**Hand-over after the customer visit: switched rack power**

The customer runs unattended equipment rooms. When a server or router hangs, somebody drives out to pull its plug. They want a one-unit (1U) rack power distribution unit whose outlets an operator can switch from afar. Expect 20,000 a year.

What they need:

- Eight NEMA 5-15R outlets, each switched on its own over Ethernet or from a console with a nine-pin serial port. A controller restart must not drop a load. After a power cut, all outlets stay off until commanded.
- 120 V, 50/60 Hz, from a fixed cord of at least 3 m with a NEMA 5-15P plug, behind the building's 15 A breaker. Total load is 12 A continuous, and any one outlet may have to carry all of it.
- It bolts to 19-inch rails to EIA-310: screws 465.1 x 31.75 mm apart, 450 mm clear between the rails, 44.45 mm of height. The rails' side shows a blank face. Loads plug in from inside the rack, and whoever plugs them in wants to read the total current there.
- Somewhere to tie the loads' cords. People will lean on it: 100 N at mid-width.
- At most 220 mm deep in all, and 3.5 kg with its cord, so that one person can swap it with a screwdriver from the rails' side.
- Plugs come out at 13 to 67 N and stand a sideways tug of 30 N.
- The supply cord holds a 156 N pull. If it ever slips, the earth core must be the last to take strain.
- Dry rooms, 0 to 45 °C, IP20, no fan.

The maker has sheet-metal, machining, moulding and assembly shops, and outside suppliers for castings, extrusions, springs, die-cut goods, finishing, circuit boards, cable and standard electrical parts.

---

**Eight outlets across one rack unit**

The face decides the layout. An outlet needs a flange of about 27 mm, so two rows would take 54 mm of a 44.45 mm unit. It has to be one row. I set the outlets 36 mm apart, which leaves 12 mm between plugs 24 mm wide. The row is then 7 x 36 + 27 = 279 mm long. The cord enters at one end, and the readout, button and jacks get a panel 113 mm wide at the other. The last outlet ends 1 mm short of that panel. At 38 mm pitch it would run 13 mm into it.

The case is 445 x 108 x 43.6 mm. The ears sit flush with the blank face and the outlets look the other way, into the rack. The unit is drawn out towards the person undoing its four rack screws.

For the box I compare a full tray with a flat lid against a tray with an open rear and an L-shaped cover. The display and controller boards stand upright behind the panel, held by seven screws that face the rear. A full rear wall would block the screwdriver, so the cover forms top and rear together. The chassis keeps only a 20 mm lip there, with two 7 mm holes in line with two of the low screws; the third is reached past the lip's end. The front wall has no top flange over the control panel, so these boards can be lowered in.

Sheet thickness follows from mass. The six faces add up to 0.144 m², which at 1.2 mm of steel is 1.4 kg. The unit comes to 2.6 kg, plus 0.45 kg of cord. Sheet of 2 mm would add 0.9 kg and break the 3.5 kg limit. So the chassis and cover are 1.2 mm galvanised steel.

**A hand on the cord tray**

A moulded plug reaches about 41 mm back from the outlet face, so the tie loops start about 48 mm from it. That makes the tray 79 mm deep. Fourteen loops at 29.3 mm serve eight cords with some choice of place.

The hand's 100 N acts at mid-span between supports 430 mm apart: 100 x 430 / 4 = 10,750 N·mm. A flat sheet 79 x 1.5 mm would see about 360 MPa and stay bent. I turn the far edge up 9 mm and back 6 mm. The weakest section is at the middle tie loops, where the lip has only 7 mm of uncut floor beside it: I is about 310 mm⁴ and the stress about 160 MPa, above the 140 MPa of yield that DC01 steel is sure of. The cords also lie on a round bend instead of a cut edge.

Two 1.2 mm gussets carry the tray from the front wall. At the ears, the hand's lever is 183 mm. With the unit's own weight that makes about 20 N·m, or 10 N·m an ear. Over screws 31.75 mm apart this is 315 N each, 6.9 mm from the ear's bend. Half the ear's height then sees about 150 MPa at 2 mm thickness. Ears folded out of the 1.2 mm case would see over 400 MPa, so the brackets are separate, of 2 mm DC01. Countersunk screws keep the width at 449 mm, or about 449.4 mm with paint, between rails 450 mm apart.

**An outlet that keeps its loads out of the wiring**

Soldering the outlets to the relay board would save terminals, but every tug on a plug would reach the solder. Instead, each outlet snaps into the front wall by itself, and its contacts end in 6.3 x 0.8 mm push-on tabs. A moulded body bears on the outside of the wall. A moulded back, welded to the body, clamps the contacts and has two arms that snap behind the wall. A pull goes from the tabs' shoulders through ledges in the body, and the weld, to the arms. At 67 N, two barbs 8 mm wide with 0.4 mm of hold see 10 MPa. Four ribs fill the cut-out to 0.1 mm a side, so a sideways tug can't slide a barb off.

Both mouldings are flame-retardant polycarbonate. The contacts are 0.8 mm brass, three-quarter hard. A blade spreads each leaf by 0.54 mm. Taking the leaf (7.2 mm wide, 11.5 mm long) and half its base as one spring gives about 19 N; the rounded bends shorten that spring, so I estimate 21 N. The leaf's root then sees 21 x 11.5 / 0.77 = 315 MPa, which annealed brass would not spring back from. Four leaves at a friction of 0.2 hold a two-blade plug with 17 N. A three-pin plug on dry brass, at 0.45, needs about 45 N.

The earth contact grips 1.5 mm nearer the face than the others, and the plug's earth pin is longer, so earth makes first.

**Power, and what stays on**

The line core passes through a current transformer to the relay board, where a wide copper pour, not drawn yet, is to feed eight relays rated 16 A. A short jumper runs from each relay to its outlet. The relays are 15.7 mm high and stand in a row behind the jumpers and the outlets' wires. Neutral and earth are never switched. Each is one unbroken 14 AWG wire through eight insulated taps, so pulling one tap off leaves the other seven outlets connected.

The 5 V supply is fed ahead of the relays, so the controller lives with every outlet off. A shift register is to hold the relay states through a processor restart, and a supervisor to clear it while the 5 V is low, so that power returns with all outlets off. Neither is in the model yet.

The relay board stands 3.8 mm above the floor. A lead end longer than 1.8 mm would leave less than the 2 mm of air I want from mains to earthed steel, so a 0.5 mm polycarbonate film lines the floor there.

The cord is held by a stock bushing in a 15.9 mm hole whose 14.3 mm flats stop it turning. Inside, the earth core lies in a loop with far more slack than the other two.

**Making and building 20,000 a year**

Progressive dies pay at this volume for the chassis, brackets and tray. The chassis walls are then raised on a brake, and the cover gets one fold there. This asks for one inside radius, corner reliefs, and holes clear of the bends. Steel parts are powder coated with earth points and screw seats masked, so the screws earth the brackets and tray. Outlet mouldings and the button get draft and no undercuts. Film parts are die-cut. Supply, jacks, relays, terminals, cord and fasteners are bought.

Order of assembly:

1. Clinch nuts, standoffs and earth stud into the chassis, coat it, and stick in the liner.
2. Fit the display board with its button, then the controller, then the overlay round the jacks.
3. Fit the relay board and the supply.
4. Snap in the finished outlets from the front.
5. Fit the cord, earth first, then taps, jumpers and inlet terminals.
6. Close the cover, fit the bonding screw, test earth and insulation, and label.
7. Add brackets, gussets and tray.

**Against the brief**

- Eight outlets, each with its own relay, Ethernet and serial: missed as yet. Outlets, relays, jacks and boards are laid out, but the control circuits (processor, shift register, supervisor and relay drivers) have still to be worked out and are not in the model. Switching, holding through a restart and starting with all off: to be tested.
- 12 A through any outlet: the cord and taps are rated 15 A and the relays 16 A. The copper pour must be sized for 12 A before release. Temperature rise is to be tested. The supply takes 120 V; its maker must confirm both 50 and 60 Hz.
- Cord of at least 3 m: met, 3.66 m.
- Rack fit: met in height, 43.8 mm over the labels, and in the slots, which take screws at 465.1 x 31.75 mm. The width isn't shown to fit. The 0.6 mm left between the rails is tight and must also cover the folding tolerance, so the drawing must limit the painted width to under 450 mm, and paint thickness needs watching.
- Blank face to the rails: met but for the M5 earthing screw. Before release I must ask the customer whether it may stay there, where a screwdriver reaches it from the rails' side. Current shown at the outlets: missed as yet. The readout is placed there, but the circuits behind it have still to be worked out. The price is that nobody can read it from the rails' side.
- Depth: met, 192.5 mm from the bonding screw's head to the tray's edge.
- Mass: met, about 3.05 kg with cord.
- 100 N on the tray: missed on paper. About 160 MPa in the tray, 150 MPa in the ears and, by the same sum, 200 MPa in the gussets' tabs all exceed DC01's 140 MPa. Before release these parts must change to a steel such as HC260LA, with 260 MPa guaranteed. The gussets and the front wall that holds them are to be tested.
- Plug withdrawal: estimated at 17 to 45 N, to be tested. Thin blades on slippery brass come close to the 13 N floor.
- Sideways tug of 30 N: to be tested.
- Cord pull: missed on paper, for the bushing is sold for 150 N, 6 N too little. Before release it must give way to a bushing or cord grip sold for at least 156 N on a 9.2 mm cord, which may need another hole in the front wall. The model still has the 150 N bushing. To be tested, together with the earth core's slack.
- 45 °C without a fan: about 8 W through 0.144 m² at 8 W/m²K warms the case by 7 K. Equipment close above and below leaves only 0.048 m², and so 21 K; the ratings of relays and supply must be checked above 66 °C, as the air inside is warmer than the case. Relay temperature is to be tested.
- IP20: there are no vents; to be tested with the finger probe.
- Swap with a screwdriver from the rails' side: met only in part. The four rack screws and the rack's earth wire are undone there, but the loads, feed and data leads must first be unplugged, and the cord ties cut, from inside the rack. The brief itself wants the loads plugged in there, so the customer must say, before the dies are ordered, if a swap worked from both sides of the rack will do.

Two trade-offs remain. There is no breaker of its own, so an overload trips the building's and drops all eight loads. And nothing inside is meant for repair; the whole unit is swapped.

design.py (build123d, millimetres) builds the pieces and their assembly, and ends with product, the parts list, where each made piece names the folder of its shop programs. Its other words: bodies: what moves as one, the first standing still; joins: how the copies of a body hold; joints: a tree, each at 0 in the pose drawn; cables: drawn only; order: each copy with the way it comes from, and how far; show: about six seconds of the product at work; beside: lies by the product; yearly: how many are made in a year; spec: the ratings, loads, sizes and flows of such a product; tools: tool points with their payload. Part 1 of 2:

FILE: design.py
"""1U switched rack PDU: eight NEMA 5-15R outlets, 120 V, 12 A. The outlets face +y, the ears lie at -y."""
from math import cos, radians, sin

from build123d import *


# Case
LENGTH, DEPTH, HEIGHT = 445, 108, 43.6
T, R = 1.2, 1.2  # sheet thickness and inside radius
BEND, RELIEF, SEAM = T + R, 0.6, 0.2
END_X, FRONT_Y, REAR_Y, WALL_TOP = LENGTH / 2, DEPTH / 2, T - DEPTH / 2, HEIGHT - T
WALL_FLAT = (BEND + RELIEF, WALL_TOP - BEND - RELIEF)  # between the corner reliefs
FLANGE, LIP, LIP_X = 12, 20, 195  # top flanges and rear lip
FRONT_FLANGES = [(-END_X, -209), (-98.5, END_X)]  # none over the control panel
END_FLANGE, NOTCH = (REAR_Y + BEND, 41), 1.5
END_BEND, SLIT = END_FLANGE[1] - NOTCH, 1.7  # under the front flanges, where no punch reaches, the end walls are slit from the floor
PITCH = {3: 0.5, 4: 0.7}
CLINCH = {3: (4.2, 6.3, 1.5), 4: (5.4, 7.9, 2), 5: (6.4, 8.7, 2)}  # hole, body and height of the self-clinching nuts
COVER_SCREWS = [(x, 47) for x in [-213.5] + [-80.5 + 95.5 * k for k in range(4)]]
END_SCREWS = [(s * 215.5, y) for s in (-1, 1) for y in (-33, 21)]
FLAT_HEAD = {3: (5.6, 1.65), 4: (7.5, 2.2)}  # across and high: DIN 965
SINK = {d: (d + 2 * FLAT_HEAD[d][1], hole) for d, hole in ((3, 4.6), (4, 5.8))}  # countersink, which takes the head with its rim, and its hole
BOND_X, BOND_Z, BOND_HOLE = -181, 12, 6
STANDOFF_D, STUD_D, STUD_AT = 4.2, 4, (170, -44)

# Rack brackets: EIA-310, 1U; the slots take screws 465.1 apart. Brackets and tray are fitted, as in service.
RACK_W, RACK_HOLES, RACK_RISE, RACK_SLOT = 482.6, 466, 31.75, (10.5, 7)
BRACKET_T, BRACKET_L, BRACKET_CORNER = 2, 104, 2.5
BRACKET_SCREWS = [(y, HEIGHT / 2 + z) for y in (-30, 30) for z in (-10, 10)]

# Cord tray
TRAY_X, TRAY_Y, TRAY_LIP, TRAY_RETURN = 223.5, (FRONT_Y + 1, FRONT_Y + 80), 9, 6
TRAY_T = 1.5  # bears a hand at mid-span
LOOP_L, LOOP_W, LOOP_H, LOOP_Y = 22, 6.5, 3.5, 116
LOOP_X = [29.3 * (k - 6.5) for k in range(14)]
GUSSET_FOOT, GUSSET_TAB, GUSSET_END = 18.5, 11.5, TRAY_Y[1] - 3
GUSSET_SLOPE = [(GUSSET_END, 5.5), (64, 36)]
GUSSET_X, GUSSET_Z, FOOT_X, FOOT_Y, M3_HOLE = 217, (9, 30.5), 215, (66, 125), 3.6

# Outlet face: u runs to the right as one faces it, v is the height
OUTLET_PITCH, OUTLET_V, OUTLET_CUT = 36, 24.5, (26, 22.8)
OUTLET_U = [-168.5 + OUTLET_PITCH * k for k in range(8)]
LAMP_U, LAMP_V, LED_D, LED_HOLE = [u - 6 for u in OUTLET_U], 8.5, 3, 3.6
CORD_AT, CORD_D, BUSH_HOLE, BUSH_FLATS = (-199, OUTLET_V), 9.2, 15.9, 14.3
READOUT_AT, READOUT = (128, 24.7), (20.2, 16)
LOAD_LAMP_AT, RESET_AT, RESET_HOLE = (128, 37.5), (110.5, 9), 2
BUTTON_AT, BUTTON_D, BUTTON_HOLE = (149, 24.7), 11.5, 12
BUTTON_FLANGE, FLANGE_Z, BUTTON_SOCKET = 14, (-T - 0.5, -T - 1.7), 4  # clear of the wall, which must not hold the switch down
NETWORK_AT, NETWORK = (168.5, 30.7), (14, 16)
SERIAL_AT, SERIAL = (168, 12.2), (18, 13.2)
# The wall leaves room for the coat and for where the boards sit; the overlay is laid on afterwards, round what stands in it.
WINDOWS, OVERLAY_WINDOWS = ([(at, (w + play, h + play)) for at, (w, h) in ((READOUT_AT, READOUT), (NETWORK_AT, NETWORK), (SERIAL_AT, SERIAL))] for play in (0.8, 0.4))
OVERLAY_AT, OVERLAY, OVERLAY_T = (154.5, 22.25), (113, 39.7, 2.5), 0.4
OVERLAY_HOLES = [(LOAD_LAMP_AT, LED_D + 0.2), (RESET_AT, LED_D), (BUTTON_AT, BUTTON_HOLE)]
LABEL_T = 0.1
LABELS = {"rating": (116, 94, 3), "hazard": (61, 48, 1), "seal": (17, 40, 2), "code": (36, 13, 1.5)}  # length, width, corner; the seal ends at the cover's edge

# Outlet: NEMA 5-15R
FACE, FACE_T = 27, 3
BLADE_U, BLADE_V, EARTH_U, EARTH_HOLE = -5.5, 6.35, 6.4, 5.3
LINE_SLOT, NEUTRAL_SLOT = (7, 2.2), (8.4, 2.2)
SHELL, SHELL_D, BACK_T, PAD, DRAFT = 22.4, 20.8, 1.6, 1.2, 0.5
RIB, RIB_V, RIB_D, RIB_LEAD = (OUTLET_CUT[0] - 0.2, 1.2), 8, 6, 1.4  # ribs fill the cut-out, so that a side push can't slide a barb off
BLADE_POCKET, EARTH_POCKET, CORNER_POCKET, MIDDLE_POCKET = (9.5, 7.4), (8.9, 9.8), (8.9, 3.8), (9.5, 2.9)
BLADE_POCKET_U, POCKET_U, CORNER_V, POCKET_R, POCKET_TOP = -5.15, 5.45, 8, 0.5, 0.8
LEDGE_X, LEDGE_GAP, LEDGES = -2.8, 4.2, {"line": (2, 2), "neutral": (2, 2), "earth": (3, 1.2)}  # ledges on the shoulders of each tab
RIDGE_SQUARE, RIDGE_W, RIDGE_H, MELT = 20.9, 0.7, 0.5, 0.2  # energy director of the ultrasonic weld, and the seam that its melt fills
BACK_W = -SHELL_D - MELT
ARM_W, ARM_X, ARM_ROOT_X, ARM_GAP, BARB, CATCH = 10, 12.9, 12.7, 0.2, 0.6, T + 0.4  # snap arms, with room for the coat
STRIP_T, LEAF_EDGE, LEAF_ROOT, WAIST_Z, TIP_Z = 0.8, 2.5, 3.5, 11.9, 18.3  # three-quarter hard strip; live tips end 4.2 behind the face
# Waist, flare, lead and far edge of the leaves. They are drawn relaxed, for only a plug spreads them.
BLADE_LEAVES = (0.58, 1.4, 0, 4.7)  # 0.43 apart for a blade of 1.5: 21 N a leaf
EARTH_LEAVES = (2.33, 1.1, 1.5, LEAF_EDGE)  # 3.9 apart for a pin of 4.75: 8 N a leaf, and nearer to the face
TAB_W, TAB_L, TAB_SPARE, NECK, TAB_HOLE = 6.3, 8, 0.5, 3.9, 1.7  # 6.3 x 0.8 push-on tab, whose terminal stops short of the back
TAB_X, TAB_END, TAB_CHAMFER, HOLE_IN = -3.9, -(PAD + MELT + BACK_T + TAB_SPARE + TAB_L), 0.8, 4.3
CONTACT_W = PAD - SHELL_D
CONTACT_AT = {"line": (BLADE_U, BLADE_V), "neutral": (BLADE_U, -BLADE_V), "earth": (EARTH_U, 0)}
CORE_D, TAP_W, TAP_L, TAP_WIRE = 3, 7, 14, 11  # 14 AWG wire, and the push-on taps that it runs through

# Boards and what stands on them
PCB_T, PCB_HOLE, JUMPER_HOLE, LEAD_HOLE = 1.6, 3.2, 2.5, 1.6
RELAY_Z, DISPLAY_W, CONTROL_W, SUPPLY_Z = 5, 8, 16, 8  # standoff lengths
RELAY_OUTLINE = [(-125, -36), (209, -36), (209, 51.5), (-97, 51.5), (-97, 28), (-125, 28)]
RELAY_POSTS = [(-OUTLET_U[0] - OUTLET_PITCH * (k - 0.5), y) for y, gaps in ((-9, (0, 2, 5, 8)), (38, (0, 2, 5, 7))) for k in gaps]  # between the outlets, where a driver reaches them
DISPLAY_OUTLINE = [(105, 3.5), (157.5, 3.5), (157.5, 41), (105, 41)]
DISPLAY_POSTS = [(109.5, 20), (151, 11), (151, 36.5)]
CONTROL_OUTLINE = [(98, 3.5), (209, 3.5), (209, 40.5), (98, 40.5)]
CONTROL_POSTS = [(102, 9), (102, 34), (199, 9), (184, 34)]
DRIVER_HOLE, DRIVER_HOLES = 7, [CONTROL_POSTS[0], DISPLAY_POSTS[1]]  # in the rear lip, in line with the low screws
JUMPER_X, JUMPER_Y = [-(u + BLADE_U + TAB_X) for u in OUTLET_U], -12
RELAY, RELAY_ROW = (29, 12.7, 15.7), -26  # one behind each outlet, over the liner
LAMP_Y, LAMP_PINS, LAMP_PIN_HOLE, SENSOR_AT, SENSOR_HOLE_Z = 47.3, [(1.27, 0), (-1.27, 0)], 0.9, (196, 8), 12.5
INLETS, INLET_PINS, INLET_FOOT = {"line": (195, -28), "neutral": (-104, -20)}, [(0, -2.5), (0, 2.5)], 2
FEED_PADS = {"neutral out": (-120, -20), "line out": (-120, -30)}
RIBBON_AT, CONTROL_RIBBON_AT, STACK_AT, POWER_PADS = (-112, 10), (112, 21.5), (139.5, 37), [(203, 18), (203, 26)]
STACK_PINS, STACK_PIN, STACK_SLEEVE, HEADER_H = [(x, y) for x in (-3, -1, 1, 3) for y in (-1, 1)], 0.5, 1.2, 1.5
SOCKET_H, STACK_REACH = 4.3, 4
SUPPLY_AT, SUPPLY, SUPPLY_PIN = (-170, -16), (55, 35, 20), (24.5, 3.96)
SUPPLY_POSTS = [(SUPPLY_AT[0] + x, SUPPLY_AT[1] + y) for x in (-24, 24) for y in (-14, 14)]
FRONT_HOLES = {LED_HOLE: [(u, LAMP_V) for u in LAMP_U] + [LOAD_LAMP_AT], RESET_HOLE: [RESET_AT], BUTTON_HOLE: [BUTTON_AT], STANDOFF_D: DISPLAY_POSTS + CONTROL_POSTS}
LINER_AT, LINER, LINER_T, LINER_HOLE = (2.5, -13), (415, 52, 2), 0.5, 5
LINER_HOLES = [(x, y) for x, y in RELAY_POSTS + SUPPLY_POSTS if y < 0]
RIBBON_H, SWITCH_H, STEM_D, STROKE, WASHER_T, RING_T, NUT_H = 14, 6, 3.5, 0.25, 0.8, 0.8, 3.2

UP, DOWN = (Align.CENTER, Align.CENTER, Align.MIN), (Align.CENTER, Align.CENTER, Align.MAX)
FRONT = Plane((0, FRONT_Y, 0), x_dir=(-1, 0, 0), z_dir=(0, 1, 0))


def front(u, v, w=0):
    """A place on the outlet face, w out of it."""
    return Location(FRONT) * Pos(u, v, w)


# Each nut stands on the sheet's inner face, so that its screw draws it into the hole.
CHASSIS_NUTS = {
    "Cover nut": (3, [Pos(x, y, WALL_TOP - T) * Rot(X=180) for x, y in COVER_SCREWS + END_SCREWS]),
    "Gusset nut": (3, [front(s * GUSSET_X, z, -T) * Rot(X=180) for s in (-1, 1) for z in GUSSET_Z]),
    "Bracket nut": (4, [Pos(s * (END_X - T), y, z) * Rot(Y=-90 * s) for s in (-1, 1) for y, z in BRACKET_SCREWS]),
    "Bonding nut": (5, [Pos(BOND_X, REAR_Y + T, BOND_Z) * Rot(X=-90)]),
}


def fold(points, plane, lo, hi, t=T, r=R):
    """Adds bent sheet whose middle line runs through the points, from lo to hi across the plane."""
    with BuildSketch(plane.offset(lo)) as section:
        with BuildLine():
            FilletPolyline(*points, radius=r + t / 2)
        trace(line_width=t)
    extrude(section.sketch, amount=hi - lo, dir=plane.z_dir)


def block(x, y, z, mode=Mode.ADD):
    """Adds or cuts a box between pairs of coordinates."""
    with Locations((sum(x) / 2, sum(y) / 2, sum(z) / 2)):
        Box(abs(x[1] - x[0]), abs(y[1] - y[0]), abs(z[1] - z[0]), mode=mode)


def nut_holes(places, d):
    with Locations(*places):
        Hole(CLINCH[d][0] / 2, T)


def countersinks(places, d, t=T):
    with Locations(*places):
        CounterSinkHole(SINK[d][1] / 2, SINK[d][0] / 2, t, 90)


def make_chassis():
    side, (low, high) = END_X - T / 2, WALL_FLAT
    with BuildPart() as chassis:
        # floor, end walls and their flanges
        fold([(-side, low), (-side, T / 2), (side, T / 2), (side, low)], Plane.XZ, -END_BEND, -REAR_Y - SEAM)
        for s in (-1, 1):
            block((s * END_X, s * (END_X - T)), (REAR_Y + SEAM, FRONT_Y - T - SEAM), (low, high))
            block((s * END_X, s * (END_X - T)), (END_BEND + NOTCH, FRONT_Y - BEND - RELIEF), (SLIT, low))
            block((0, s * (END_X - SLIT)), (END_BEND + NOTCH, FRONT_Y - BEND - RELIEF), (0, T))
            fold([(s * side, high), (s * side, WALL_TOP - T / 2), (s * (END_X - FLANGE), WALL_TOP - T / 2)], Plane.XZ, -END_FLANGE[1], -END_FLANGE[0])
        # rear lip
        block((-LIP_X - NOTCH, LIP_X + NOTCH), (REAR_Y, REAR_Y + low), (0, T), Mode.SUBTRACT)
        fold([(REAR_Y + T / 2, LIP), (REAR_Y + T / 2, T / 2), (REAR_Y + low, T / 2)], Plane.YZ, -LIP_X, LIP_X)
        with Locations(*[front(*at, T - DEPTH) for at in DRIVER_HOLES]):
            Hole(DRIVER_HOLE / 2, T)
        # front wall and its flanges
        fold([(0, T / 2), (FRONT_Y - T / 2, T / 2), (FRONT_Y - T / 2, low)], Plane.YZ, BEND - END_X, END_X - BEND)
        block((-END_X, END_X), (FRONT_Y - T, FRONT_Y), (low, high))
        block((FRONT_FLANGES[0][1] + NOTCH, FRONT_FLANGES[1][0] - NOTCH), (FRONT_Y - T, FRONT_Y), (high, WALL_TOP))
        for span in FRONT_FLANGES:
            fold([(FRONT_Y - T / 2, high), (FRONT_Y - T / 2, WALL_TOP - T / 2), (FRONT_Y - FLANGE, WALL_TOP - T / 2)], Plane.YZ, *span)
        with BuildSketch(FRONT):
            with Locations(CORD_AT):
                Circle(BUSH_HOLE / 2)
                Rectangle(BUSH_HOLE, BUSH_FLATS, mode=Mode.INTERSECT)
            with Locations(*[(u, OUTLET_V) for u in OUTLET_U]):
                Rectangle(*OUTLET_CUT)
            for at, size in WINDOWS:
                with Locations(at):
                    Rectangle(*size)
            for d, places in FRONT_HOLES.items():
                with Locations(*places):
                    Circle(d / 2)
        extrude(amount=-T, mode=Mode.SUBTRACT)
        with BuildSketch():
            with Locations(*RELAY_POSTS, *SUPPLY_POSTS):
                Circle(STANDOFF_D / 2)
            with Locations(STUD_AT):
                Circle(STUD_D / 2)
        extrude(amount=T, mode=Mode.SUBTRACT)
        for d, places in CHASSIS_NUTS.values():
            nut_holes(places, d)
    return chassis.part


def make_cover():
    with BuildPart() as cover:
        fold([(REAR_Y - T / 2, 0), (REAR_Y - T / 2, HEIGHT - T / 2), (FRONT_Y, HEIGHT - T / 2)], Plane.YZ, -END_X, END_X)
        countersinks([(x, y, HEIGHT) for x, y in COVER_SCREWS + END_SCREWS], 3)
        with Locations(Pos(BOND_X, -FRONT_Y, BOND_Z) * Rot(X=90)):
            Hole(BOND_HOLE / 2, T)
    return cover.part


def make_rack_bracket():
    """The origin is the corner between the ear's face and the case, at half height."""
    with BuildPart() as bracket:
        fold([(RACK_W / 2 - END_X, BRACKET_T / 2), (BRACKET_T / 2, BRACKET_T / 2), (BRACKET_T / 2, BRACKET_L)], Plane.XY, -HEIGHT / 2, HEIGHT / 2, BRACKET_T)
        fillet(bracket.edges().filter_by(Axis.Y).group_by(Axis.X)[-1] + bracket.edges().filter_by(Axis.X).group_by(Axis.Y)[-1], BRACKET_CORNER)
        with BuildSketch(Plane.XZ):
            with Locations((RACK_HOLES / 2 - END_X, 0)), GridLocations(0, RACK_RISE, 1, 2):
                SlotOverall(*RACK_SLOT)
        extrude(amount=-BRACKET_T, mode=Mode.SUBTRACT)
        countersinks([Pos(BRACKET_T, FRONT_Y + y, z - HEIGHT / 2) * Rot(Y=90) for y, z in BRACKET_SCREWS], 4, BRACKET_T)
    return bracket.part


def make_cord_tray():
    with BuildPart() as tray:
        far, top = TRAY_Y[1] - TRAY_T / 2, TRAY_LIP - TRAY_T / 2  # the returned lip stiffens it, and the cords lie on its bend
        fold([(TRAY_Y[0], TRAY_T / 2), (far, TRAY_T / 2), (far, top), (TRAY_Y[1] - TRAY_RETURN, top)], Plane.YZ, -TRAY_X, TRAY_X, TRAY_T)
        for lift, ramps, mode in ((TRAY_T, 0.4 * TRAY_T, Mode.ADD), (0, -0.4 * TRAY_T, Mode.SUBTRACT)):  # bridges for cable ties
            with BuildSketch(*[Plane.YZ.offset(x) for x in LOOP_X]):
                with Locations((LOOP_Y, lift + LOOP_H / 2)):
                    Trapezoid(LOOP_L + ramps, LOOP_H, 45)
            extrude(amount=LOOP_W / 2, both=True, mode=mode)
        countersinks([Pos(s * FOOT_X, y) * Rot(X=180) for s in (-1, 1) for y in FOOT_Y], 3, TRAY_T)
    return tray.part


def make_right_gusset():
    side, top = TRAY_X - T / 2, GUSSET_SLOPE[1][1]
    y, z = FRONT_Y + BEND, TRAY_T + BEND  # the corner of the flat side
    with BuildPart() as gusset:
        with BuildSketch(Plane.YZ.offset(TRAY_X)):
            Polygon((y, z), (GUSSET_END, z), *GUSSET_SLOPE, (y, top), align=None)
        extrude(amount=-T)
        fold([(side, z + RELIEF), (side, TRAY_T + T / 2), (TRAY_X - GUSSET_FOOT, TRAY_T + T / 2)], Plane.XZ, -GUSSET_END, -y - T)
        fold([(side, y + RELIEF), (side, FRONT_Y + T / 2), (TRAY_X - GUSSET_TAB, FRONT_Y + T / 2)], Plane.XY, z + T, top)
        nut_holes([Pos(FOOT_X, y, TRAY_T + T) for y in FOOT_Y], 3)
        with Locations(*[front(-GUSSET_X, z, T) for z in GUSSET_Z]):
            Hole(M3_HOLE / 2, T)
    return gusset.part


def make_left_gusset():
    return mirror(make_right_gusset(), Plane.YZ)


def make_overlay():
    with BuildPart() as overlay:
        with BuildSketch():
            with Locations(OVERLAY_AT):
                RectangleRounded(*OVERLAY)
            for at, size in OVERLAY_WINDOWS:
                with Locations(at):
                    Rectangle(*size, mode=Mode.SUBTRACT)
            for at, d in OVERLAY_HOLES:
                with Locations(at):
                    Circle(d / 2, mode=Mode.SUBTRACT)
        extrude(amount=OVERLAY_T)
    return overlay.part


def make_liner():
    with BuildPart() as liner:
        with BuildSketch():
            with Locations(LINER_AT):
                RectangleRounded(*LINER)
            with Locations(*LINER_HOLES):
                Circle(LINER_HOLE / 2, mode=Mode.SUBTRACT)
        extrude(amount=LINER_T)
    return liner.part


def make_label(kind):
    with BuildPart() as label:
        with BuildSketch():
            RectangleRounded(*LABELS[kind])
        extrude(amount=LABEL_T)
    return label.part


def make_outlet_body():
    """The flange bears on the panel at z = 0. Each contact has a pocket of its own, with two ledges that hold it down and guide its leaves."""
    with BuildPart() as body:
        with BuildSketch():
            RectangleRounded(FACE, FACE, 1.5)
        extrude(amount=FACE_T, taper=2)
        fillet(body.faces().sort_by(Axis.Z)[-1].edges(), 1)
        with BuildSketch():
            with GridLocations(0, 2 * RIB_V, 1, 2):
                Rectangle(*RIB)
        extrude(amount=-RIB_D, taper=DRAFT)
        chamfer(body.edges().group_by(Axis.Z)[0].filter_by(Axis.Y), RIB_LEAD)
        with BuildSketch():
            RectangleRounded(SHELL, SHELL, 1)
        extrude(amount=-SHELL_D, taper=DRAFT)
        with BuildSketch(Plane.XY.offset(-SHELL_D)) as pockets:
            with Locations((BLADE_POCKET_U, 0)):
                Rectangle(*MIDDLE_POCKET)
                with GridLocations(0, 2 * BLADE_V, 1, 2):
                    Rectangle(*BLADE_POCKET)
            with Locations((POCKET_U, 0)):
                Rectangle(*EARTH_POCKET)
                with GridLocations(0, 2 * CORNER_V, 1, 2):
                    Rectangle(*CORNER_POCKET)
            fillet(pockets.vertices(), POCKET_R)
        extrude(amount=SHELL_D + POCKET_TOP, taper=DRAFT, mode=Mode.SUBTRACT)
        with BuildSketch(Plane.XY.offset(-SHELL_D)):
            for pole, (u, v) in CONTACT_AT.items():
                with Locations((u + LEDGE_X, v)), GridLocations(0, LEDGE_GAP + LEDGES[pole][1], 1, 2):
                    Rectangle(*LEDGES[pole], align=(Align.MAX, Align.CENTER))
        extrude(amount=SHELL_D + POCKET_TOP + 0.5, taper=-DRAFT)
        with BuildSketch():
            for v, size in ((BLADE_V, LINE_SLOT), (-BLADE_V, NEUTRAL_SLOT)):
                with Locations((BLADE_U, v)):
                    Rectangle(*size)
            with Locations((EARTH_U, 0)):
                Circle(EARTH_HOLE / 2)
                Rectangle(EARTH_HOLE / 2, EARTH_HOLE, align=(Align.MIN, Align.CENTER))
        extrude(amount=FACE_T, mode=Mode.SUBTRACT)
    return body.part

def make_outlet_back():
    """Shuts the pockets, clamps the contacts against the ledges and snaps behind the panel. Its ridge is drawn as moulded, sunk into the shell's rim by what the weld melts."""
    with BuildPart() as back:
        with BuildSketch(Plane.XY.offset(BACK_W)):
            Rectangle(2 * ARM_ROOT_X, SHELL - 0.4)
        extrude(amount=-BACK_T, taper=1)
        with BuildSketch(Plane.XY.offset(BACK_W)):
            with Locations(*CONTACT_AT.values()):
                Rectangle(2 * LEAF_EDGE, TAB_W)
            with Locations((POCKET_U, 0)), GridLocations(0, 2 * CORNER_V, 1, 2):  # plugs that locate it for welding
                RectangleRounded(CORNER_POCKET[0] - 0.25, CORNER_POCKET[1] - 0.25, POCKET_R)
        extrude(amount=CONTACT_W - BACK_W, taper=1)
        with Locations(*[(u + TAB_X, v, BACK_W) for u, v in CONTACT_AT.values()]):
            Box(STRIP_T + 0.2, TAB_W + 0.2, BACK_T, align=DOWN, mode=Mode.SUBTRACT)
        for s in (-1, 1):
            for z, x, thick, wide in ((BACK_W, ARM_ROOT_X, 1.4, ARM_W + 0.4), (-ARM_GAP, ARM_X, 1.1, ARM_W)):
                with BuildSketch(Plane.XY.offset(z)):
                    with Locations((s * (x - thick / 2), 0)):
                        Rectangle(thick, wide)
            loft()
            with BuildSketch(Plane.XZ):
                Polygon(*[(s * x, -CATCH - z) for x, z in ((ARM_X - 0.3, 0), (ARM_X + BARB, 0), (ARM_X + BARB, 0.5), (ARM_X - 0.3, 4.5))][::-s], align=None)
            extrude(amount=ARM_W / 2 - 1, both=True)
        with BuildSketch(Plane.XY.offset(BACK_W)):
            RectangleRounded(RIDGE_SQUARE + RIDGE_W, RIDGE_SQUARE + RIDGE_W, RIDGE_W)
            Rectangle(RIDGE_SQUARE - RIDGE_W, RIDGE_SQUARE - RIDGE_W, mode=Mode.SUBTRACT)
        extrude(amount=RIDGE_H, taper=30)
    return back.part


def leaves(waist, flare, lead):
    """Middle line of a contact's two leaves, from tip to tip."""
    half = [(LEAF_ROOT, STRIP_T / 2), (waist, WAIST_Z + lead), (waist + flare, TIP_Z + lead)]
    return [(-y, z) for y, z in half[::-1]] + half


def make_contact(waist, flare, lead, edge):
    """Two sprung leaves on a base at z = 0, and a push-on tab whose shoulders lie level with the shell's rim."""
    with BuildPart() as contact:
        fold(leaves(waist, flare, lead), Plane.YZ, -LEAF_EDGE, edge, STRIP_T, STRIP_T)
        fold([(0, STRIP_T / 2), (TAB_X, STRIP_T / 2), (TAB_X, -PAD)], Plane.XZ, -NECK / 2, NECK / 2, STRIP_T, STRIP_T)
        with BuildSketch(Plane.YZ.offset(TAB_X)) as tab:
            with Locations((0, TAB_END)):
                Rectangle(TAB_W, -PAD - TAB_END, align=(Align.CENTER, Align.MIN))
            chamfer(tab.vertices().group_by(Axis.Y)[0], TAB_CHAMFER)
            with Locations((0, TAB_END + HOLE_IN)):
                Circle(TAB_HOLE / 2, mode=Mode.SUBTRACT)
        extrude(amount=STRIP_T / 2, both=True)
    return contact.part


def make_blade_contact():
    return make_contact(*BLADE_LEAVES)


def make_earth_contact():
    return make_contact(*EARTH_LEAVES)


def make_button():
    """z = 0 is the panel's face. The flange keeps it behind the wall; the socket sits loosely over the switch's stem."""
    with BuildPart() as button:
        with BuildSketch(Plane.XY.offset(FLANGE_Z[0])):
            Circle(BUTTON_D / 2)
        extrude(amount=1 - FLANGE_Z[0], taper=1)
        fillet(button.edges().sort_by(Axis.Z)[-1], 0.5)
        with Locations((0, 0, FLANGE_Z[0])):
            Cylinder(BUTTON_FLANGE / 2, FLANGE_Z[0] - FLANGE_Z[1], align=DOWN)
        with Locations((0, 0, -0.6)):
            Cylinder(BUTTON_D / 2 - 1.3, 3, align=DOWN, mode=Mode.SUBTRACT)
            Cylinder(BUTTON_SOCKET / 2 + 0.9, 3.1, align=DOWN)
            Cylinder(1.2, 3.1, align=DOWN, mode=Mode.SUBTRACT)
        with Locations((0, 0, SWITCH_H - DISPLAY_W)):
            Cylinder(BUTTON_SOCKET / 2, 2, align=DOWN, mode=Mode.SUBTRACT)
    return button.part


def make_board(outline, holes):
    with BuildPart() as board:
        with BuildSketch() as shape:
            Polygon(*outline, align=None)
            fillet(shape.vertices(), 1)
            for d, places in holes.items():
                with Locations(*places):
                    Circle(d / 2, mode=Mode.SUBTRACT)
        extrude(amount=PCB_T)
    return board.part


def make_relay_board():
    inlet = [(x + dx, y + dy) for x, y in INLETS.values() for dx, dy in INLET_PINS]
    lamps = [(dx - u, LAMP_Y + dy) for u in LAMP_U for dx, dy in LAMP_PINS]
    return make_board(RELAY_OUTLINE, {PCB_HOLE: RELAY_POSTS, JUMPER_HOLE: [(x, JUMPER_Y) for x in JUMPER_X], LEAD_HOLE: [*FEED_PADS.values(), *inlet], LAMP_PIN_HOLE: lamps})


def make_display_board():
    return make_board(DISPLAY_OUTLINE, {PCB_HOLE: DISPLAY_POSTS})


def make_controller_board():
    return make_board(CONTROL_OUTLINE, {PCB_HOLE: CONTROL_POSTS})


# Bought parts. Those on a board stand on z = 0.

def make_screw(d, length, head, high, sunk=False):
    """Cross-recessed: a pan head on z = 0, or a countersunk one under it."""
    top = 0 if sunk else high
    with BuildPart() as screw:
        Cylinder(d / 2, length, align=DOWN)
        chamfer(screw.edges().sort_by(Axis.Z)[0], 0.1 * d)
        if sunk:
            with BuildSketch(Plane.XZ):
                Polygon((0, -high), (d / 2, -high), (head / 2, (head - d) / 2 - high), (head / 2, 0), (0, 0), align=None)
            revolve(axis=Axis.Z)
        else:
            Cylinder(head / 2, high, align=UP)
            fillet(screw.edges().sort_by(Axis.Z)[-1], 0.55 * high)
        with BuildSketch(Plane.XZ, Plane.YZ):
            Polygon((-0.1 * d, top - d / 2), (0.1 * d, top - d / 2), (d / 2, top), (-d / 2, top), align=None)
        extrude(amount=0.11 * d, both=True, mode=Mode.SUBTRACT)
    return screw.part


def make_standoff(length):
    # its flush hexagon head is left off
    with BuildPart() as standoff:
        Cylinder(STANDOFF_D / 2, length, align=UP)
        Hole(1.5)
    return standoff.part


def make_stud():
    # its flush ribbed head, which holds it against pull and torque, is left off
    with BuildPart() as stud:
        Cylinder(STUD_D / 2, 12, align=UP)
        chamfer(stud.edges().sort_by(Axis.Z)[-1], 0.45)
    return stud.part


def make_nut():
    with BuildPart() as nut:
        with BuildSketch():
            RegularPolygon(3.5, 6, major_radius=False)
            Circle(STUD_D / 2, mode=Mode.SUBTRACT)
        extrude(amount=NUT_H)
    return nut.part


def make_clinch_nut(d):
    hole, body, height = CLINCH[d]
    with BuildPart() as nut:
        Cylinder(body / 2, height, align=UP)
        Cylinder(hole / 2, 0.9, align=DOWN)
        Hole(d / 2)
        chamfer(nut.faces().sort_by(Axis.Z)[0].inner_wires()[0].edges(), 0.2)
    return nut.part


def make_toothed_washer(d):
    with BuildPart() as washer:
        with BuildSketch():
            Circle(d + 0.25)
            Circle(d / 2 + 0.15, mode=Mode.SUBTRACT)
            with PolarLocations(d + 0.25, 12):
                Rectangle(0.45 * d, 0.2 * d, mode=Mode.SUBTRACT)
        extrude(amount=WASHER_T)
    return washer.part


def make_ring_terminal():
    # without its sleeve
    with BuildPart() as ring:
        with BuildSketch():
            Circle(4.25)
            Rectangle(7.6, 3.4, align=(Align.MIN, Align.CENTER))
            Circle(2.15, mode=Mode.SUBTRACT)
        extrude(amount=RING_T)
        with BuildSketch(Plane.YZ.offset(7)):
            with Locations((0, 2)):
                Circle(2.2)
                Circle(1.2, mode=Mode.SUBTRACT)
        extrude(amount=11)
    return ring.part


def make_push_on():
    """Its mouth lies at z = 0; the wire leaves along +z."""
    with BuildPart() as receptacle:
        Box(2.6, 7.2, 10, align=UP)
        Cylinder(1.3, 16, align=UP)
        Box(STRIP_T - 0.04, TAB_W, TAB_L, align=UP, mode=Mode.SUBTRACT)
    return receptacle.part


def make_push_on_sleeve():
    with BuildPart() as sleeve:
        Box(4.4, 8.8, 12, align=UP)
        fillet(sleeve.edges().filter_by(Axis.Z), 1)
        Cylinder(2.2, 19, align=UP)
        Box(2.6, 7.2, 10, align=UP, mode=Mode.SUBTRACT)
        Hole(1.5)
    return sleeve.part


def make_tap():
    """A push-on receptacle with its mouth at z = 0, closed on a wire that runs through it along x."""
    with BuildPart() as tap:
        Box(2.6, 7.2, TAP_WIRE, align=UP)
        Box(STRIP_T - 0.04, TAB_W, TAB_L, align=UP, mode=Mode.SUBTRACT)
        with Locations(Pos(Z=TAP_WIRE) * Rot(Y=90)):
            Cylinder(2, TAP_W - 2)
            Hole(CORE_D / 2)
    return tap.part


def make_tap_housing():
    with BuildPart() as housing:
        Box(TAP_W, 8.8, TAP_L, align=UP)
        fillet(housing.edges().filter_by(Axis.Z), 1)
        Box(2.6, 7.2, TAP_WIRE, align=UP, mode=Mode.SUBTRACT)
        with Locations(Pos(Z=TAP_WIRE) * Rot(Y=90)):
            Cylinder(2, TAP_W - 2, mode=Mode.SUBTRACT)
            Hole(CORE_D / 2)
    return housing.part


def make_inlet_tab():
    with BuildPart() as tab:
        Box(STRIP_T, 8, INLET_FOOT, align=UP)
        Box(STRIP_T, TAB_W, INLET_FOOT + TAB_L, align=UP)
    return tab.part


def make_relay():
    # without its pins
    with BuildPart() as relay:
        Box(*RELAY, align=UP)
        chamfer(relay.faces().sort_by(Axis.Z)[-1].edges(), 0.3)
    return relay.part


def make_current_transformer():
    with BuildPart() as sensor:
        with BuildSketch(Plane.XZ):
            Rectangle(23.8, SENSOR_HOLE_Z, align=(Align.CENTER, Align.MIN))
            with Locations((0, SENSOR_HOLE_Z)):
                Circle(11.9)
                Circle(4.75, mode=Mode.SUBTRACT)
        extrude(amount=5.5, both=True)
    return sensor.part


def make_outlet_lamp():
    """A 3 mm LED on bent leads, looking along +y."""
    high = LAMP_V - RELAY_Z - PCB_T
    with BuildPart() as lamp:
        with Locations(Pos(0, 1.5, high) * Rot(X=-90)):
            Cylinder(LED_D / 2, FRONT_Y - LAMP_Y - 1.3, align=UP)
            fillet(lamp.edges().sort_by(Axis.Y)[-1], 1.2)
            Cylinder(high, 1, align=UP)
        with Locations(*LAMP_PINS):
            block((-0.25, 0.25), (-0.25, 1.5), (0, high + 0.25))
            block((-0.25, 0.25), (-0.25, 0.25), (-PCB_T - 1, 0))
    return lamp.part


def make_load_lamp():
    with BuildPart() as lamp:
        Cylinder(LED_D / 2, DISPLAY_W + OVERLAY_T + 0.3, align=UP)
        fillet(lamp.edges().sort_by(Axis.Z)[-1], 1.2)
        Cylinder(2, 4.5, align=UP)
    return lamp.part


def make_readout_segments():
    with BuildPart() as segments:
        with BuildSketch(Plane.XY.offset(DISPLAY_W)):
            with GridLocations(10, 0, 2, 1):
                with GridLocations(0, 4.6, 1, 3):
                    SlotOverall(3.8, 1)
                with GridLocations(4.8, 4.6, 2, 2):
                    SlotOverall(3.8, 1, 90)
        extrude(amount=0.2)
    return segments.part


def make_readout():
    with BuildPart() as readout:
        Box(*READOUT, DISPLAY_W, align=UP)
    return readout.part


def make_switch_body():
    with BuildPart() as body:
        Box(6, 6, 3.5, align=UP)
        with Locations((0, 0, 3.5)):
            Hole(STEM_D / 2 + 0.1, 1.3)
        with GridLocations(4.5, 7.5, 2, 2):
            Box(0.7, 1.5, 0.3, align=UP)
    return body.part


def make_switch_stem():
    with BuildPart() as stem:
        with Locations((0, 0, SWITCH_H)):
            Cylinder(STEM_D / 2, SWITCH_H - 2.7, align=DOWN)
    return stem.part


def make_jack(size, mouth):
    """Upright modular jack (IEC 60603-7) with its latch toward +x; the mouth is 11.9 for RJ45, 9.9 for RJ12."""
    face = CONTROL_W + OVERLAY_T
    with BuildPart() as jack:
        Box(*size, face, align=UP)
        block((-5.2, 1.6), (-mouth / 2, mouth / 2), (face - 8.6, face), Mode.SUBTRACT)
        block((1.6, 3.1), (-3.15, 3.15), (face - 2.4, face), Mode.SUBTRACT)
        block((3.1, 5), (-2.03, 2.03), (face - 2.4, face), Mode.SUBTRACT)
        block((0, 5), (-3.15, 3.15), (face - 11, face - 2.4), Mode.SUBTRACT)
    return jack.part


def make_jack_contacts(ways):
    with BuildPart() as contacts:
        with BuildSketch(*[Plane.XZ.offset(1.02 * (k - (ways - 1) / 2)) for k in range(ways)]):
            Polygon((-5.2, CONTROL_W - 1.6), (-5.2, CONTROL_W - 2.6), (-3.4, CONTROL_W - 7.6), (-3, CONTROL_W - 7.6), align=None)
        extrude(amount=0.2, both=True)
    return contacts.part


def make_jack_lamps():
    with BuildPart() as lamps:
        with Locations((5.2, 0, CONTROL_W + OVERLAY_T)), GridLocations(0, 11, 1, 2):
            Box(2.2, 3.6, 0.2, align=UP)
    return lamps.part


def make_ribbon_connector():
    # the keyed header and the ribbon's socket in it as one block
    with BuildPart() as connector:
        Box(20.4, 9, RIBBON_H, align=UP)
        chamfer(connector.faces().sort_by(Axis.Z)[-1].edges(), 0.3)
    return connector.part


def make_stacking_strip(height, hole):
    """Body of a header or socket, 2 x 4 at 2 mm pitch."""
    with BuildPart() as strip:
        Box(8, 4, height, align=UP)
        with Locations(*STACK_PINS):
            Box(hole, hole, height, align=UP, mode=Mode.SUBTRACT)
    return strip.part


def make_stacking_pin():
    with BuildPart() as pin:
        Box(STACK_PIN, STACK_PIN, HEADER_H + STACK_REACH, align=UP)
    return pin.part


def make_stacking_sleeve():
    with BuildPart() as sleeve:
        Box(STACK_SLEEVE, STACK_SLEEVE, SOCKET_H, align=UP)
        Box(STACK_PIN, STACK_PIN, SOCKET_H, align=UP, mode=Mode.SUBTRACT)
    return sleeve.part


def make_supply_board():
    with BuildPart() as board:
        Box(*SUPPLY[:2], PCB_T, align=UP)
        with Locations(*[(x - SUPPLY_AT[0], y - SUPPLY_AT[1]) for x, y in SUPPLY_POSTS]):
            Hole(PCB_HOLE / 2)
    return board.part


def make_supply_wound_parts():
    with BuildPart() as wound:
        with Locations((-5.5, -1.5, PCB_T)):
            Box(11, 19.5, SUPPLY[2] - 4, align=UP)
            Box(15, 10.5, SUPPLY[2] - PCB_T, align=UP)
        with Locations((15, 7, PCB_T)):
            Box(7, 8.5, 13, align=UP)
    return wound.part


def make_supply_capacitors():
    with BuildPart() as cans:
        with Locations((9, -7, PCB_T)):
            Cylinder(4.7, 17, align=UP)
        with Locations((-17, -6, PCB_T), (-17, 6, PCB_T)):
            Cylinder(3, 13.5, align=UP)
    return cans.part


def make_supply_connectors():
    """With their lead plugs on: mains at +x, 5 V at -x."""
    with BuildPart() as plugs:
        with Locations((0, 0, PCB_T)), GridLocations(2 * SUPPLY_PIN[0], 0, 2, 1):
            Box(6, 12, 12, align=UP)
    return plugs.part


def make_strain_relief():
    with BuildPart() as bush:
        Cylinder(BUSH_HOLE / 2 - 0.1, CATCH, align=DOWN)
        with Locations((0, 0, -CATCH)):
            Cone(BUSH_HOLE / 2 - 0.9, BUSH_HOLE / 2 + 0.5, 12 - CATCH, align=DOWN)
        Box(30, BUSH_FLATS - 0.2, 30, mode=Mode.INTERSECT)
        with BuildSketch():
            Circle(9.45)
            Rectangle(20, BUSH_FLATS + 2.4, mode=Mode.INTERSECT)
        extrude(amount=8)
        fillet(bush.faces().sort_by(Axis.Z)[-1].edges(), 0.8)
        Hole(CORD_D / 2 - 0.3)
        block((-10, 10), (-0.15, 0.15), (-12, 0), Mode.SUBTRACT)  # split between the halves
        block((-10, 0), (-0.15, 0.15), (0, 8), Mode.SUBTRACT)
    return bush.part


def make_plug():
    """NEMA 5-15P: its face lies at z = 0, the cord leaves along +z."""
    with BuildPart() as plug:
        with BuildSketch():
            RectangleRounded(24, 24, 4)
        extrude(amount=14)
        for z, size in ((14, (24, 24, 4)), (27, (16, 14, 3)), (35, (21, 14, 3))):
            with BuildSketch(Plane.XY.offset(z)):
                RectangleRounded(*size)
        loft(ruled=True)
        with Locations((0, 0, 35)):
            Box(21, 15, 2, align=UP)
            Cylinder(6.3, 6, align=UP)
        with Locations(*[(0, y, z) for y in (-7, 7) for z in (28, 30.5, 33)]):
            Box(10, 1.6, 1.2)
    return plug.part


def make_plug_pins():
    with BuildPart() as pins:
        with BuildSketch(Plane.YZ.offset(-BLADE_V), Plane.YZ.offset(BLADE_V)):
            with Locations((5.5, 0)):
                Rectangle(6.35, 17.5, align=(Align.CENTER, Align.MAX))
            with Locations((5.5, -11.7)):
                Circle(1.6, mode=Mode.SUBTRACT)
        extrude(amount=0.76, both=True)
        with Locations((0, -6.4, 0)):
            Cylinder(2.375, 20.6, align=DOWN)
        fillet(pins.faces().sort_by(Axis.Z)[0].edges(), 1.9)
    return pins.part


def make_serial_hood():
    """Moulded nine-pin D socket, lying flat; the cable leaves along +x."""
    with BuildPart() as hood:
        with BuildSketch():
            Polygon((0, -16), (20, -16), (30, -7), (30, 7), (20, 16), (0, 16), align=None)
        extrude(amount=15)
        fillet(hood.edges(), 1.5)
        with BuildSketch(Plane.YZ):
            with Locations((0, 7.5)):
                Trapezoid(17, 8, 80)
                with GridLocations(25, 0, 2, 1):
                    Circle(1.4)
        extrude(amount=-6)
        with Locations(Pos(30, 0, 7.5) * Rot(Y=90)):
            Cone(5, 3.5, 10, align=UP)
    return hood.part


def make_serial_plug():
    with BuildPart() as plug:
        block((0, 12.5), (-4.8, 4.8), (0, 6.6))
        block((0, 11), (-1.6, 1.6), (6.6, 8.4))
    return plug.part


ON_RELAY, ON_DISPLAY, ON_CONTROL = Pos(Z=RELAY_Z + PCB_T), front(0, 0, -DISPLAY_W), front(0, 0, -CONTROL_W)
BEHIND = Pos(Z=-PCB_T) * Rot(X=180)  # the back of a board
OUTLETS = [front(u, OUTLET_V) for u in OUTLET_U]
CONTACTS = {name: [outlet * Pos(u, v, CONTACT_W) for outlet in OUTLETS] for name, (u, v) in CONTACT_AT.items()}
ON_TABS = {name: [contact * Pos(TAB_X, 0, TAB_END + TAB_L) * Rot(X=180) for contact in places] for name, places in CONTACTS.items()}
PUSH_ONS, TAPS = ON_TABS["line"] + [ON_RELAY * Pos(*at, INLET_FOOT) for at in INLETS.values()], ON_TABS["neutral"] + ON_TABS["earth"]
RINGS = [Pos(*STUD_AT, T + WASHER_T + k * (RING_T + NUT_H + WASHER_T)) * Rot(Z=180 * k) for k in range(2)]
PLUG = Location(Plane((-16, 152, 12), x_dir=(0, 1, 0), z_dir=(1, 0, 0)))
HOOD, SERIAL_PLUG = Pos(-245, 156), Pos(-128, 148)

if __name__ == "__main__":
    flat_m3, pan_m3, flat_m4 = make_screw(3, 5, *FLAT_HEAD[3], sunk=True), make_screw(3, 6, 5.6, 2.4), make_screw(4, 6, *FLAT_HEAD[4], sunk=True)
    standoff = {length: make_standoff(length) for length in (RELAY_Z, DISPLAY_W, CONTROL_W)}
    body, back, bracket, lamp, relay = make_outlet_body(), make_outlet_back(), make_rack_bracket(), make_outlet_lamp(), make_relay()
    blade, earth, tap, housing, inlet = make_blade_contact(), make_earth_contact(), make_tap(), make_tap_housing(), make_inlet_tab()
    push_on, sleeve, ring, nut = make_push_on(), make_push_on_sleeve(), make_ring_terminal(), make_nut()
    switch, stem, ribbon_plug, code = make_switch_body(), make_switch_stem(), make_ribbon_connector(), make_label("code")
    stacking_pin, stacking_sleeve, washer = make_stacking_pin(), make_stacking_sleeve(), make_toothed_washer(4)
    clinch = {d: make_clinch_nut(d) for d in CLINCH}
    supply, bond = Pos(*SUPPLY_AT, SUPPLY_Z), Pos(BOND_X, -FRONT_Y, BOND_Z) * Rot(X=90)
    assembly = Compound(children=[
        Location() * make_chassis(),  # Chassis-1
        Location() * make_cover(),  # Cover-1
        *[Pos(x, y, HEIGHT) * flat_m3 for x, y in COVER_SCREWS + END_SCREWS],  # Cover screw
        bond * make_toothed_washer(5),  # Bonding washer-1
        bond * Pos(Z=WASHER_T) * make_screw(5, 8, 9.5, 3.7),  # Bonding screw-1
        *[place * clinch[5] for place in CHASSIS_NUTS["Bonding nut"][1]],  # Bonding nut
        *[place * clinch[3] for place in CHASSIS_NUTS["Cover nut"][1]],  # Cover nut
        *[place * clinch[3] for place in CHASSIS_NUTS["Gusset nut"][1]],  # Gusset nut
        *[place * clinch[4] for place in CHASSIS_NUTS["Bracket nut"][1]],  # Bracket nut
        *[Pos(s * END_X, -FRONT_Y, HEIGHT / 2) * Rot(Y=90 - 90 * s) * bracket for s in (-1, 1)],  # Rack bracket

        *[Pos(s * (END_X + BRACKET_T), y, z) * Rot(Y=90 * s) * flat_m4 for s in (-1, 1) for y, z in BRACKET_SCREWS],  # Bracket screw
        Location() * make_cord_tray(),  # Cord tray-1
        Location() * make_left_gusset(),  # Left gusset-1

        Location() * make_right_gusset(),  # Right gusset-1
        *[Pos(s * FOOT_X, y, TRAY_T + T) * clinch[3] for s in (-1, 1) for y in FOOT_Y],  # Tray nut
        *[Pos(s * FOOT_X, y) * Rot(X=180) * flat_m3 for s in (-1, 1) for y in FOOT_Y],  # Tray screw
        *[front(s * GUSSET_X, z, T) * pan_m3 for s in (-1, 1) for z in GUSSET_Z],  # Gusset screw
        front(0, 0) * make_overlay(),  # Overlay-1
        Pos(Z=T) * make_liner(),  # Liner-1
        Pos(15, -4, HEIGHT) * make_label("rating"),  # Rating label-1
        Pos(181, 19, HEIGHT) * make_label("hazard"),  # Hazard label-1
        Pos(214, -31, HEIGHT) * make_label("seal"),  # Warranty label-1
        *[Pos(x, -42, HEIGHT + LABEL_T) * code for x in (-21, 51)],  # Code label
        *[place * body for place in OUTLETS],  # Outlet body
        *[place * back for place in OUTLETS],  # Outlet back
        *[place * blade for place in CONTACTS["line"]],  # Line contact
        *[place * blade for place in CONTACTS["neutral"]],  # Neutral contact
        *[place * earth for place in CONTACTS["earth"]],  # Earth contact
        *[place * tap for place in TAPS],  # Tap terminal
        *[place * housing for place in TAPS],  # Tap housing
        *[place * push_on for place in PUSH_ONS],  # Push-on terminal
        *[place * sleeve for place in PUSH_ONS],  # Push-on sleeve
        *[Pos(*at) * standoff[RELAY_Z] for at in RELAY_POSTS],  # Short standoff
        *[place * standoff[DISPLAY_W] for place in [Pos(*at) for at in SUPPLY_POSTS] + [front(*at) * Rot(X=180) for at in DISPLAY_POSTS]],  # Standoff
        *[front(*at) * Rot(X=180) * standoff[CONTROL_W] for at in CONTROL_POSTS],  # Long standoff
        Pos(Z=RELAY_Z) * make_relay_board(),  # Relay board-1
        *[ON_RELAY * Pos(-u, LAMP_Y) * lamp for u in LAMP_U],  # Outlet lamp
        *[ON_RELAY * Pos(-u, RELAY_ROW) * relay for u in OUTLET_U],  # Relay
        ON_RELAY * Pos(*SENSOR_AT) * make_current_transformer(),  # Current transformer-1
        *[ON_RELAY * Pos(*at) * inlet for at in INLETS.values()],  # Inlet tab
        ON_RELAY * Pos(*RIBBON_AT) * ribbon_plug,  # Ribbon connector-1
        ON_DISPLAY * Pos(Z=-PCB_T) * make_display_board(),  # Display board-1
        ON_DISPLAY * Pos(*READOUT_AT) * make_readout(),  # Readout-1
        ON_DISPLAY * Pos(*READOUT_AT) * make_readout_segments(),  # Readout LED segments-1
        ON_DISPLAY * Pos(*LOAD_LAMP_AT) * make_load_lamp(),  # Load lamp-1
        *[ON_DISPLAY * Pos(*at) * switch for at in (BUTTON_AT, RESET_AT)],  # Switch body
        *[ON_DISPLAY * Pos(*at) * stem for at in (BUTTON_AT, RESET_AT)],  # Switch stem
        front(*BUTTON_AT) * make_button(),  # Display button-1
        ON_DISPLAY * Pos(*STACK_AT) * BEHIND * make_stacking_strip(HEADER_H, STACK_PIN),  # Stacking header-1
        *[ON_DISPLAY * Pos(*STACK_AT) * Pos(*at) * BEHIND * stacking_pin for at in STACK_PINS],  # Stacking pin
        ON_CONTROL * Pos(Z=-PCB_T) * make_controller_board(),  # Controller board-1
        ON_CONTROL * Pos(*STACK_AT) * make_stacking_strip(SOCKET_H, STACK_SLEEVE),  # Stacking socket-1
        *[ON_CONTROL * Pos(*STACK_AT) * Pos(*at) * stacking_sleeve for at in STACK_PINS],  # Stacking sleeve
        ON_CONTROL * Pos(*NETWORK_AT) * make_jack(NETWORK, 11.9),  # Network jack-1
        ON_CONTROL * Pos(*NETWORK_AT) * make_jack_contacts(8),  # Network jack contacts-1
        ON_CONTROL * Pos(*NETWORK_AT) * make_jack_lamps(),  # Network jack lamps-1
        ON_CONTROL * Pos(*SERIAL_AT) * make_jack(SERIAL, 9.9),  # Serial jack-1
        ON_CONTROL * Pos(*SERIAL_AT) * make_jack_contacts(6),  # Serial jack contacts-1
        ON_CONTROL * Pos(*CONTROL_RIBBON_AT) * BEHIND * ribbon_plug,  # Ribbon connector-2
        supply * make_supply_board(),  # Supply board-1
        supply * make_supply_wound_parts(),  # Supply wound parts-1
        supply * make_supply_capacitors(),  # Supply capacitors-1
        supply * make_supply_connectors(),  # Supply connectors-1
        *[ON_DISPLAY * Pos(*at) * BEHIND * pan_m3 for at in DISPLAY_POSTS],  # Display screw
        *[ON_CONTROL * Pos(*at) * BEHIND * pan_m3 for at in CONTROL_POSTS],  # Controller screw
        *[place * pan_m3 for place in [ON_RELAY * Pos(*at) for at in RELAY_POSTS] + [Pos(*at, SUPPLY_Z + PCB_T) for at in SUPPLY_POSTS]],  # Board screw
        Pos(*STUD_AT) * make_stud(),  # Earth stud-1
        *[place * Pos(Z=-WASHER_T) * washer for place in RINGS],  # Earth washer
        *[place * ring for place in RINGS],  # Earth ring terminal
        *[place * Pos(Z=RING_T) * nut for place in RINGS],  # Earth nut
        front(*CORD_AT) * make_strain_relief(),  # Strain relief-1
        PLUG * make_plug(),  # Mains plug-1
        PLUG * make_plug_pins(),  # Mains plug pins-1
        HOOD * make_serial_hood(),  # Serial cable socket-1
        SERIAL_PLUG * make_serial_plug(),  # Serial cable plug-1
    ])


def cable(d, finish, *stations):
    """Each station is a place with its z along the cable, or a point and a direction."""
    ends = [(s.position, s.z_axis.direction) if isinstance(s, Location) else s for s in stations]
    return {"d": d, "finish": finish, "through": [["case", list(at), list(Vector(way).normalized())] for at, way in ends]}


def hank(centre, length, width, z, rise, turns, start):
    """Stations of a coil that lies on the floor, each turn a little smaller and higher than the last."""
    for k in range(round(8 * turns) + 1):
        a, less = radians(start + 45 * k), rise * k / 8
        at = (centre[0] + (length / 2 - less) * cos(a), centre[1] + (width / 2 - less) * sin(a), z + 0.7 * less)
        yield at, (-length * sin(a), width * cos(a), 0)


X, Y, Z = Vector(1, 0, 0), Vector(0, 1, 0), Vector(0, 0, 1)
BOARD_TOP, CORD_END = RELAY_Z + PCB_T, front(*CORD_AT, -15).position
INTO_PUSH_ON = [place * Pos(Z=16) * Rot(X=180) for place in PUSH_ONS]
NEUTRAL_RUN, EARTH_RUN = ([((place * Pos(Z=TAP_WIRE)).position, -X) for place in ON_TABS[pole]] for pole in ("neutral", "earth"))
PIN = {(end, side): Vector(*SUPPLY_AT, SUPPLY_Z + PCB_T + 12) + (end * SUPPLY_PIN[0], side * SUPPLY_PIN[1], 0) for end in (-1, 1) for side in (-1, 1)}
FEED = {name: Vector(*at, BOARD_TOP) for name, at in FEED_PADS.items()}
# Cores are crimped in their terminals or soldered through the boards. Neutral and earth each run unbroken through eight taps
CABLES = [
    cable(CORD_D, "black rubber", (CORD_END, Y), (CORD_END + 35 * Y, Y), ((210, 150, 14), (0.2, 1, -0.3)), *hank((22, 232), 410, 118, 4.6, 10.5, 3.25, 0),
          ((-95, 236, 40), (-1, -0.4, 0)), ((-70, 206, 42), (1, -0.2, 0)), ((75, 195, 38), (1, -0.3, -0.2)), ((80, 156, 16), (-1, -0.4, -0.3)), PLUG * Pos(Z=41) * Rot(X=180)),
    cable(CORE_D, "black PVC", (CORD_END - 2.2 * Z, -Y), ((*SENSOR_AT, BOARD_TOP + SENSOR_HOLE_Z), -Y), ((196, -11, 27), (0, -0.4, 1)), ((195, -20.5, 38), -Y), INTO_PUSH_ON[8]),
    cable(CORE_D, "white PVC", (CORD_END + (-2, 0, 1.1), -Y), (NEUTRAL_RUN[0][0] + 4 * X, -X), *NEUTRAL_RUN, (NEUTRAL_RUN[-1][0] - 14 * X, -X),
          ((-98.5, 8, 23), (-0.1, -1, 0.6)), ((-102, -12, 38), (-0.2, -1, 0)), INTO_PUSH_ON[9]),
    # The cord's earth core lies in a loop, so that it takes the strain last if the cord slips
    cable(CORE_D, "green PVC", (CORD_END + (2, 0, 1.1), -Y), ((212, 15, 32), -Y), ((213, -10, 10), -Y), ((211, -35, 34), -Y), ((208, -46, 20), -Z),
          RINGS[0] * Pos(18, 0, 2) * Rot(Y=-90)),
    cable(CORE_D, "green PVC", RINGS[1] * Pos(18, 0, 2) * Rot(Y=90), ((142, -38, 20), (0, 0.6, 1)), ((168, -24, 32), (1, 0.6, 0)), ((190, 9, 33), (0.1, 1, -0.2)),
          (EARTH_RUN[0][0] + 14 * X, -X), *EARTH_RUN),
    *[cable(CORE_D, "black PVC", ((x, JUMPER_Y, BOARD_TOP), Z), ((x, JUMPER_Y + 2, 22), (0, 0.4, 1)), end) for x, end in zip(JUMPER_X, INTO_PUSH_ON)],
    *[cable(2, finish, (FEED[name], Z), ((FEED[name] + PIN[1, side]) / 2 + 17 * Z, -X), (PIN[1, side], -Z)) for name, side, finish in (("neutral out", 1, "white PVC"), ("line out", -1, "black PVC"))],
    *[cable(2, finish, (PIN[-1, side], Z), (PIN[-1, side] + (-4, 14, 9 - 3 * side), Y), ON_CONTROL * Pos(*at, -PCB_T)) for at, side, finish in zip(POWER_PADS, (1, -1), ("red PVC", "black PVC"))],
    *[cable(1.27, "grey PVC", ON_CONTROL * Pos(*CONTROL_RIBBON_AT) * BEHIND * Pos(-dx, -4.5, RIBBON_H - 2) * Rot(X=90), ((RIBBON_AT[0] + dx, 10, 37), -Y),
            ((RIBBON_AT[0] + dx, -2, 26), -Z), ON_RELAY * Pos(*RIBBON_AT) * Pos(dx, -4.5, RIBBON_H - 2) * Rot(X=-90)) for dx in [1.27 * (k - 4.5) for k in range(10)]],
    cable(4, "beige PVC", HOOD * Pos(40, 0, 7.5) * Rot(Y=90), *hank((-168, 160), 72, 34, 2, 4.2, 2, -90), ((-150, 148, 12), (1, 0, -0.4)), SERIAL_PLUG * Pos(Z=3.3) * Rot(Y=90)),
]


def copies(name, count, first=1):
    return [f"{name}-{k}" for k in range(first, first + count)]


def put(names, *path):
    """A step of assembly; the path leads from its place outward."""
    return {"put": names if isinstance(names, list) else [names], "path": [list(move) for move in path]}


def group(name, first, *steps):
    return {"group": name, "steps": [{"put": [first]}, *steps]}


def made(folder, material, finish, **more):
    return {"folder": folder, "material": material, "finish": finish, **more}


def bought(name, material, finish, grams, **more):
    return {"bought": name, "material": material, "finish": finish, "grams": grams, **more}


def flat_screw(d, length):
    thread = {"male": True, "d": d, "pitch": PITCH[d], "from": [0, 0, -FLAT_HEAD[d][1]], "to": [0, 0, -length]}
    return bought(f"countersunk cross-recess screw DIN 965 M{d} x {length}", "steel", "blackened steel", 0.15 * d, threads=[thread])


STEEL, PAINT = "galvanised steel DX51D", "black paint"
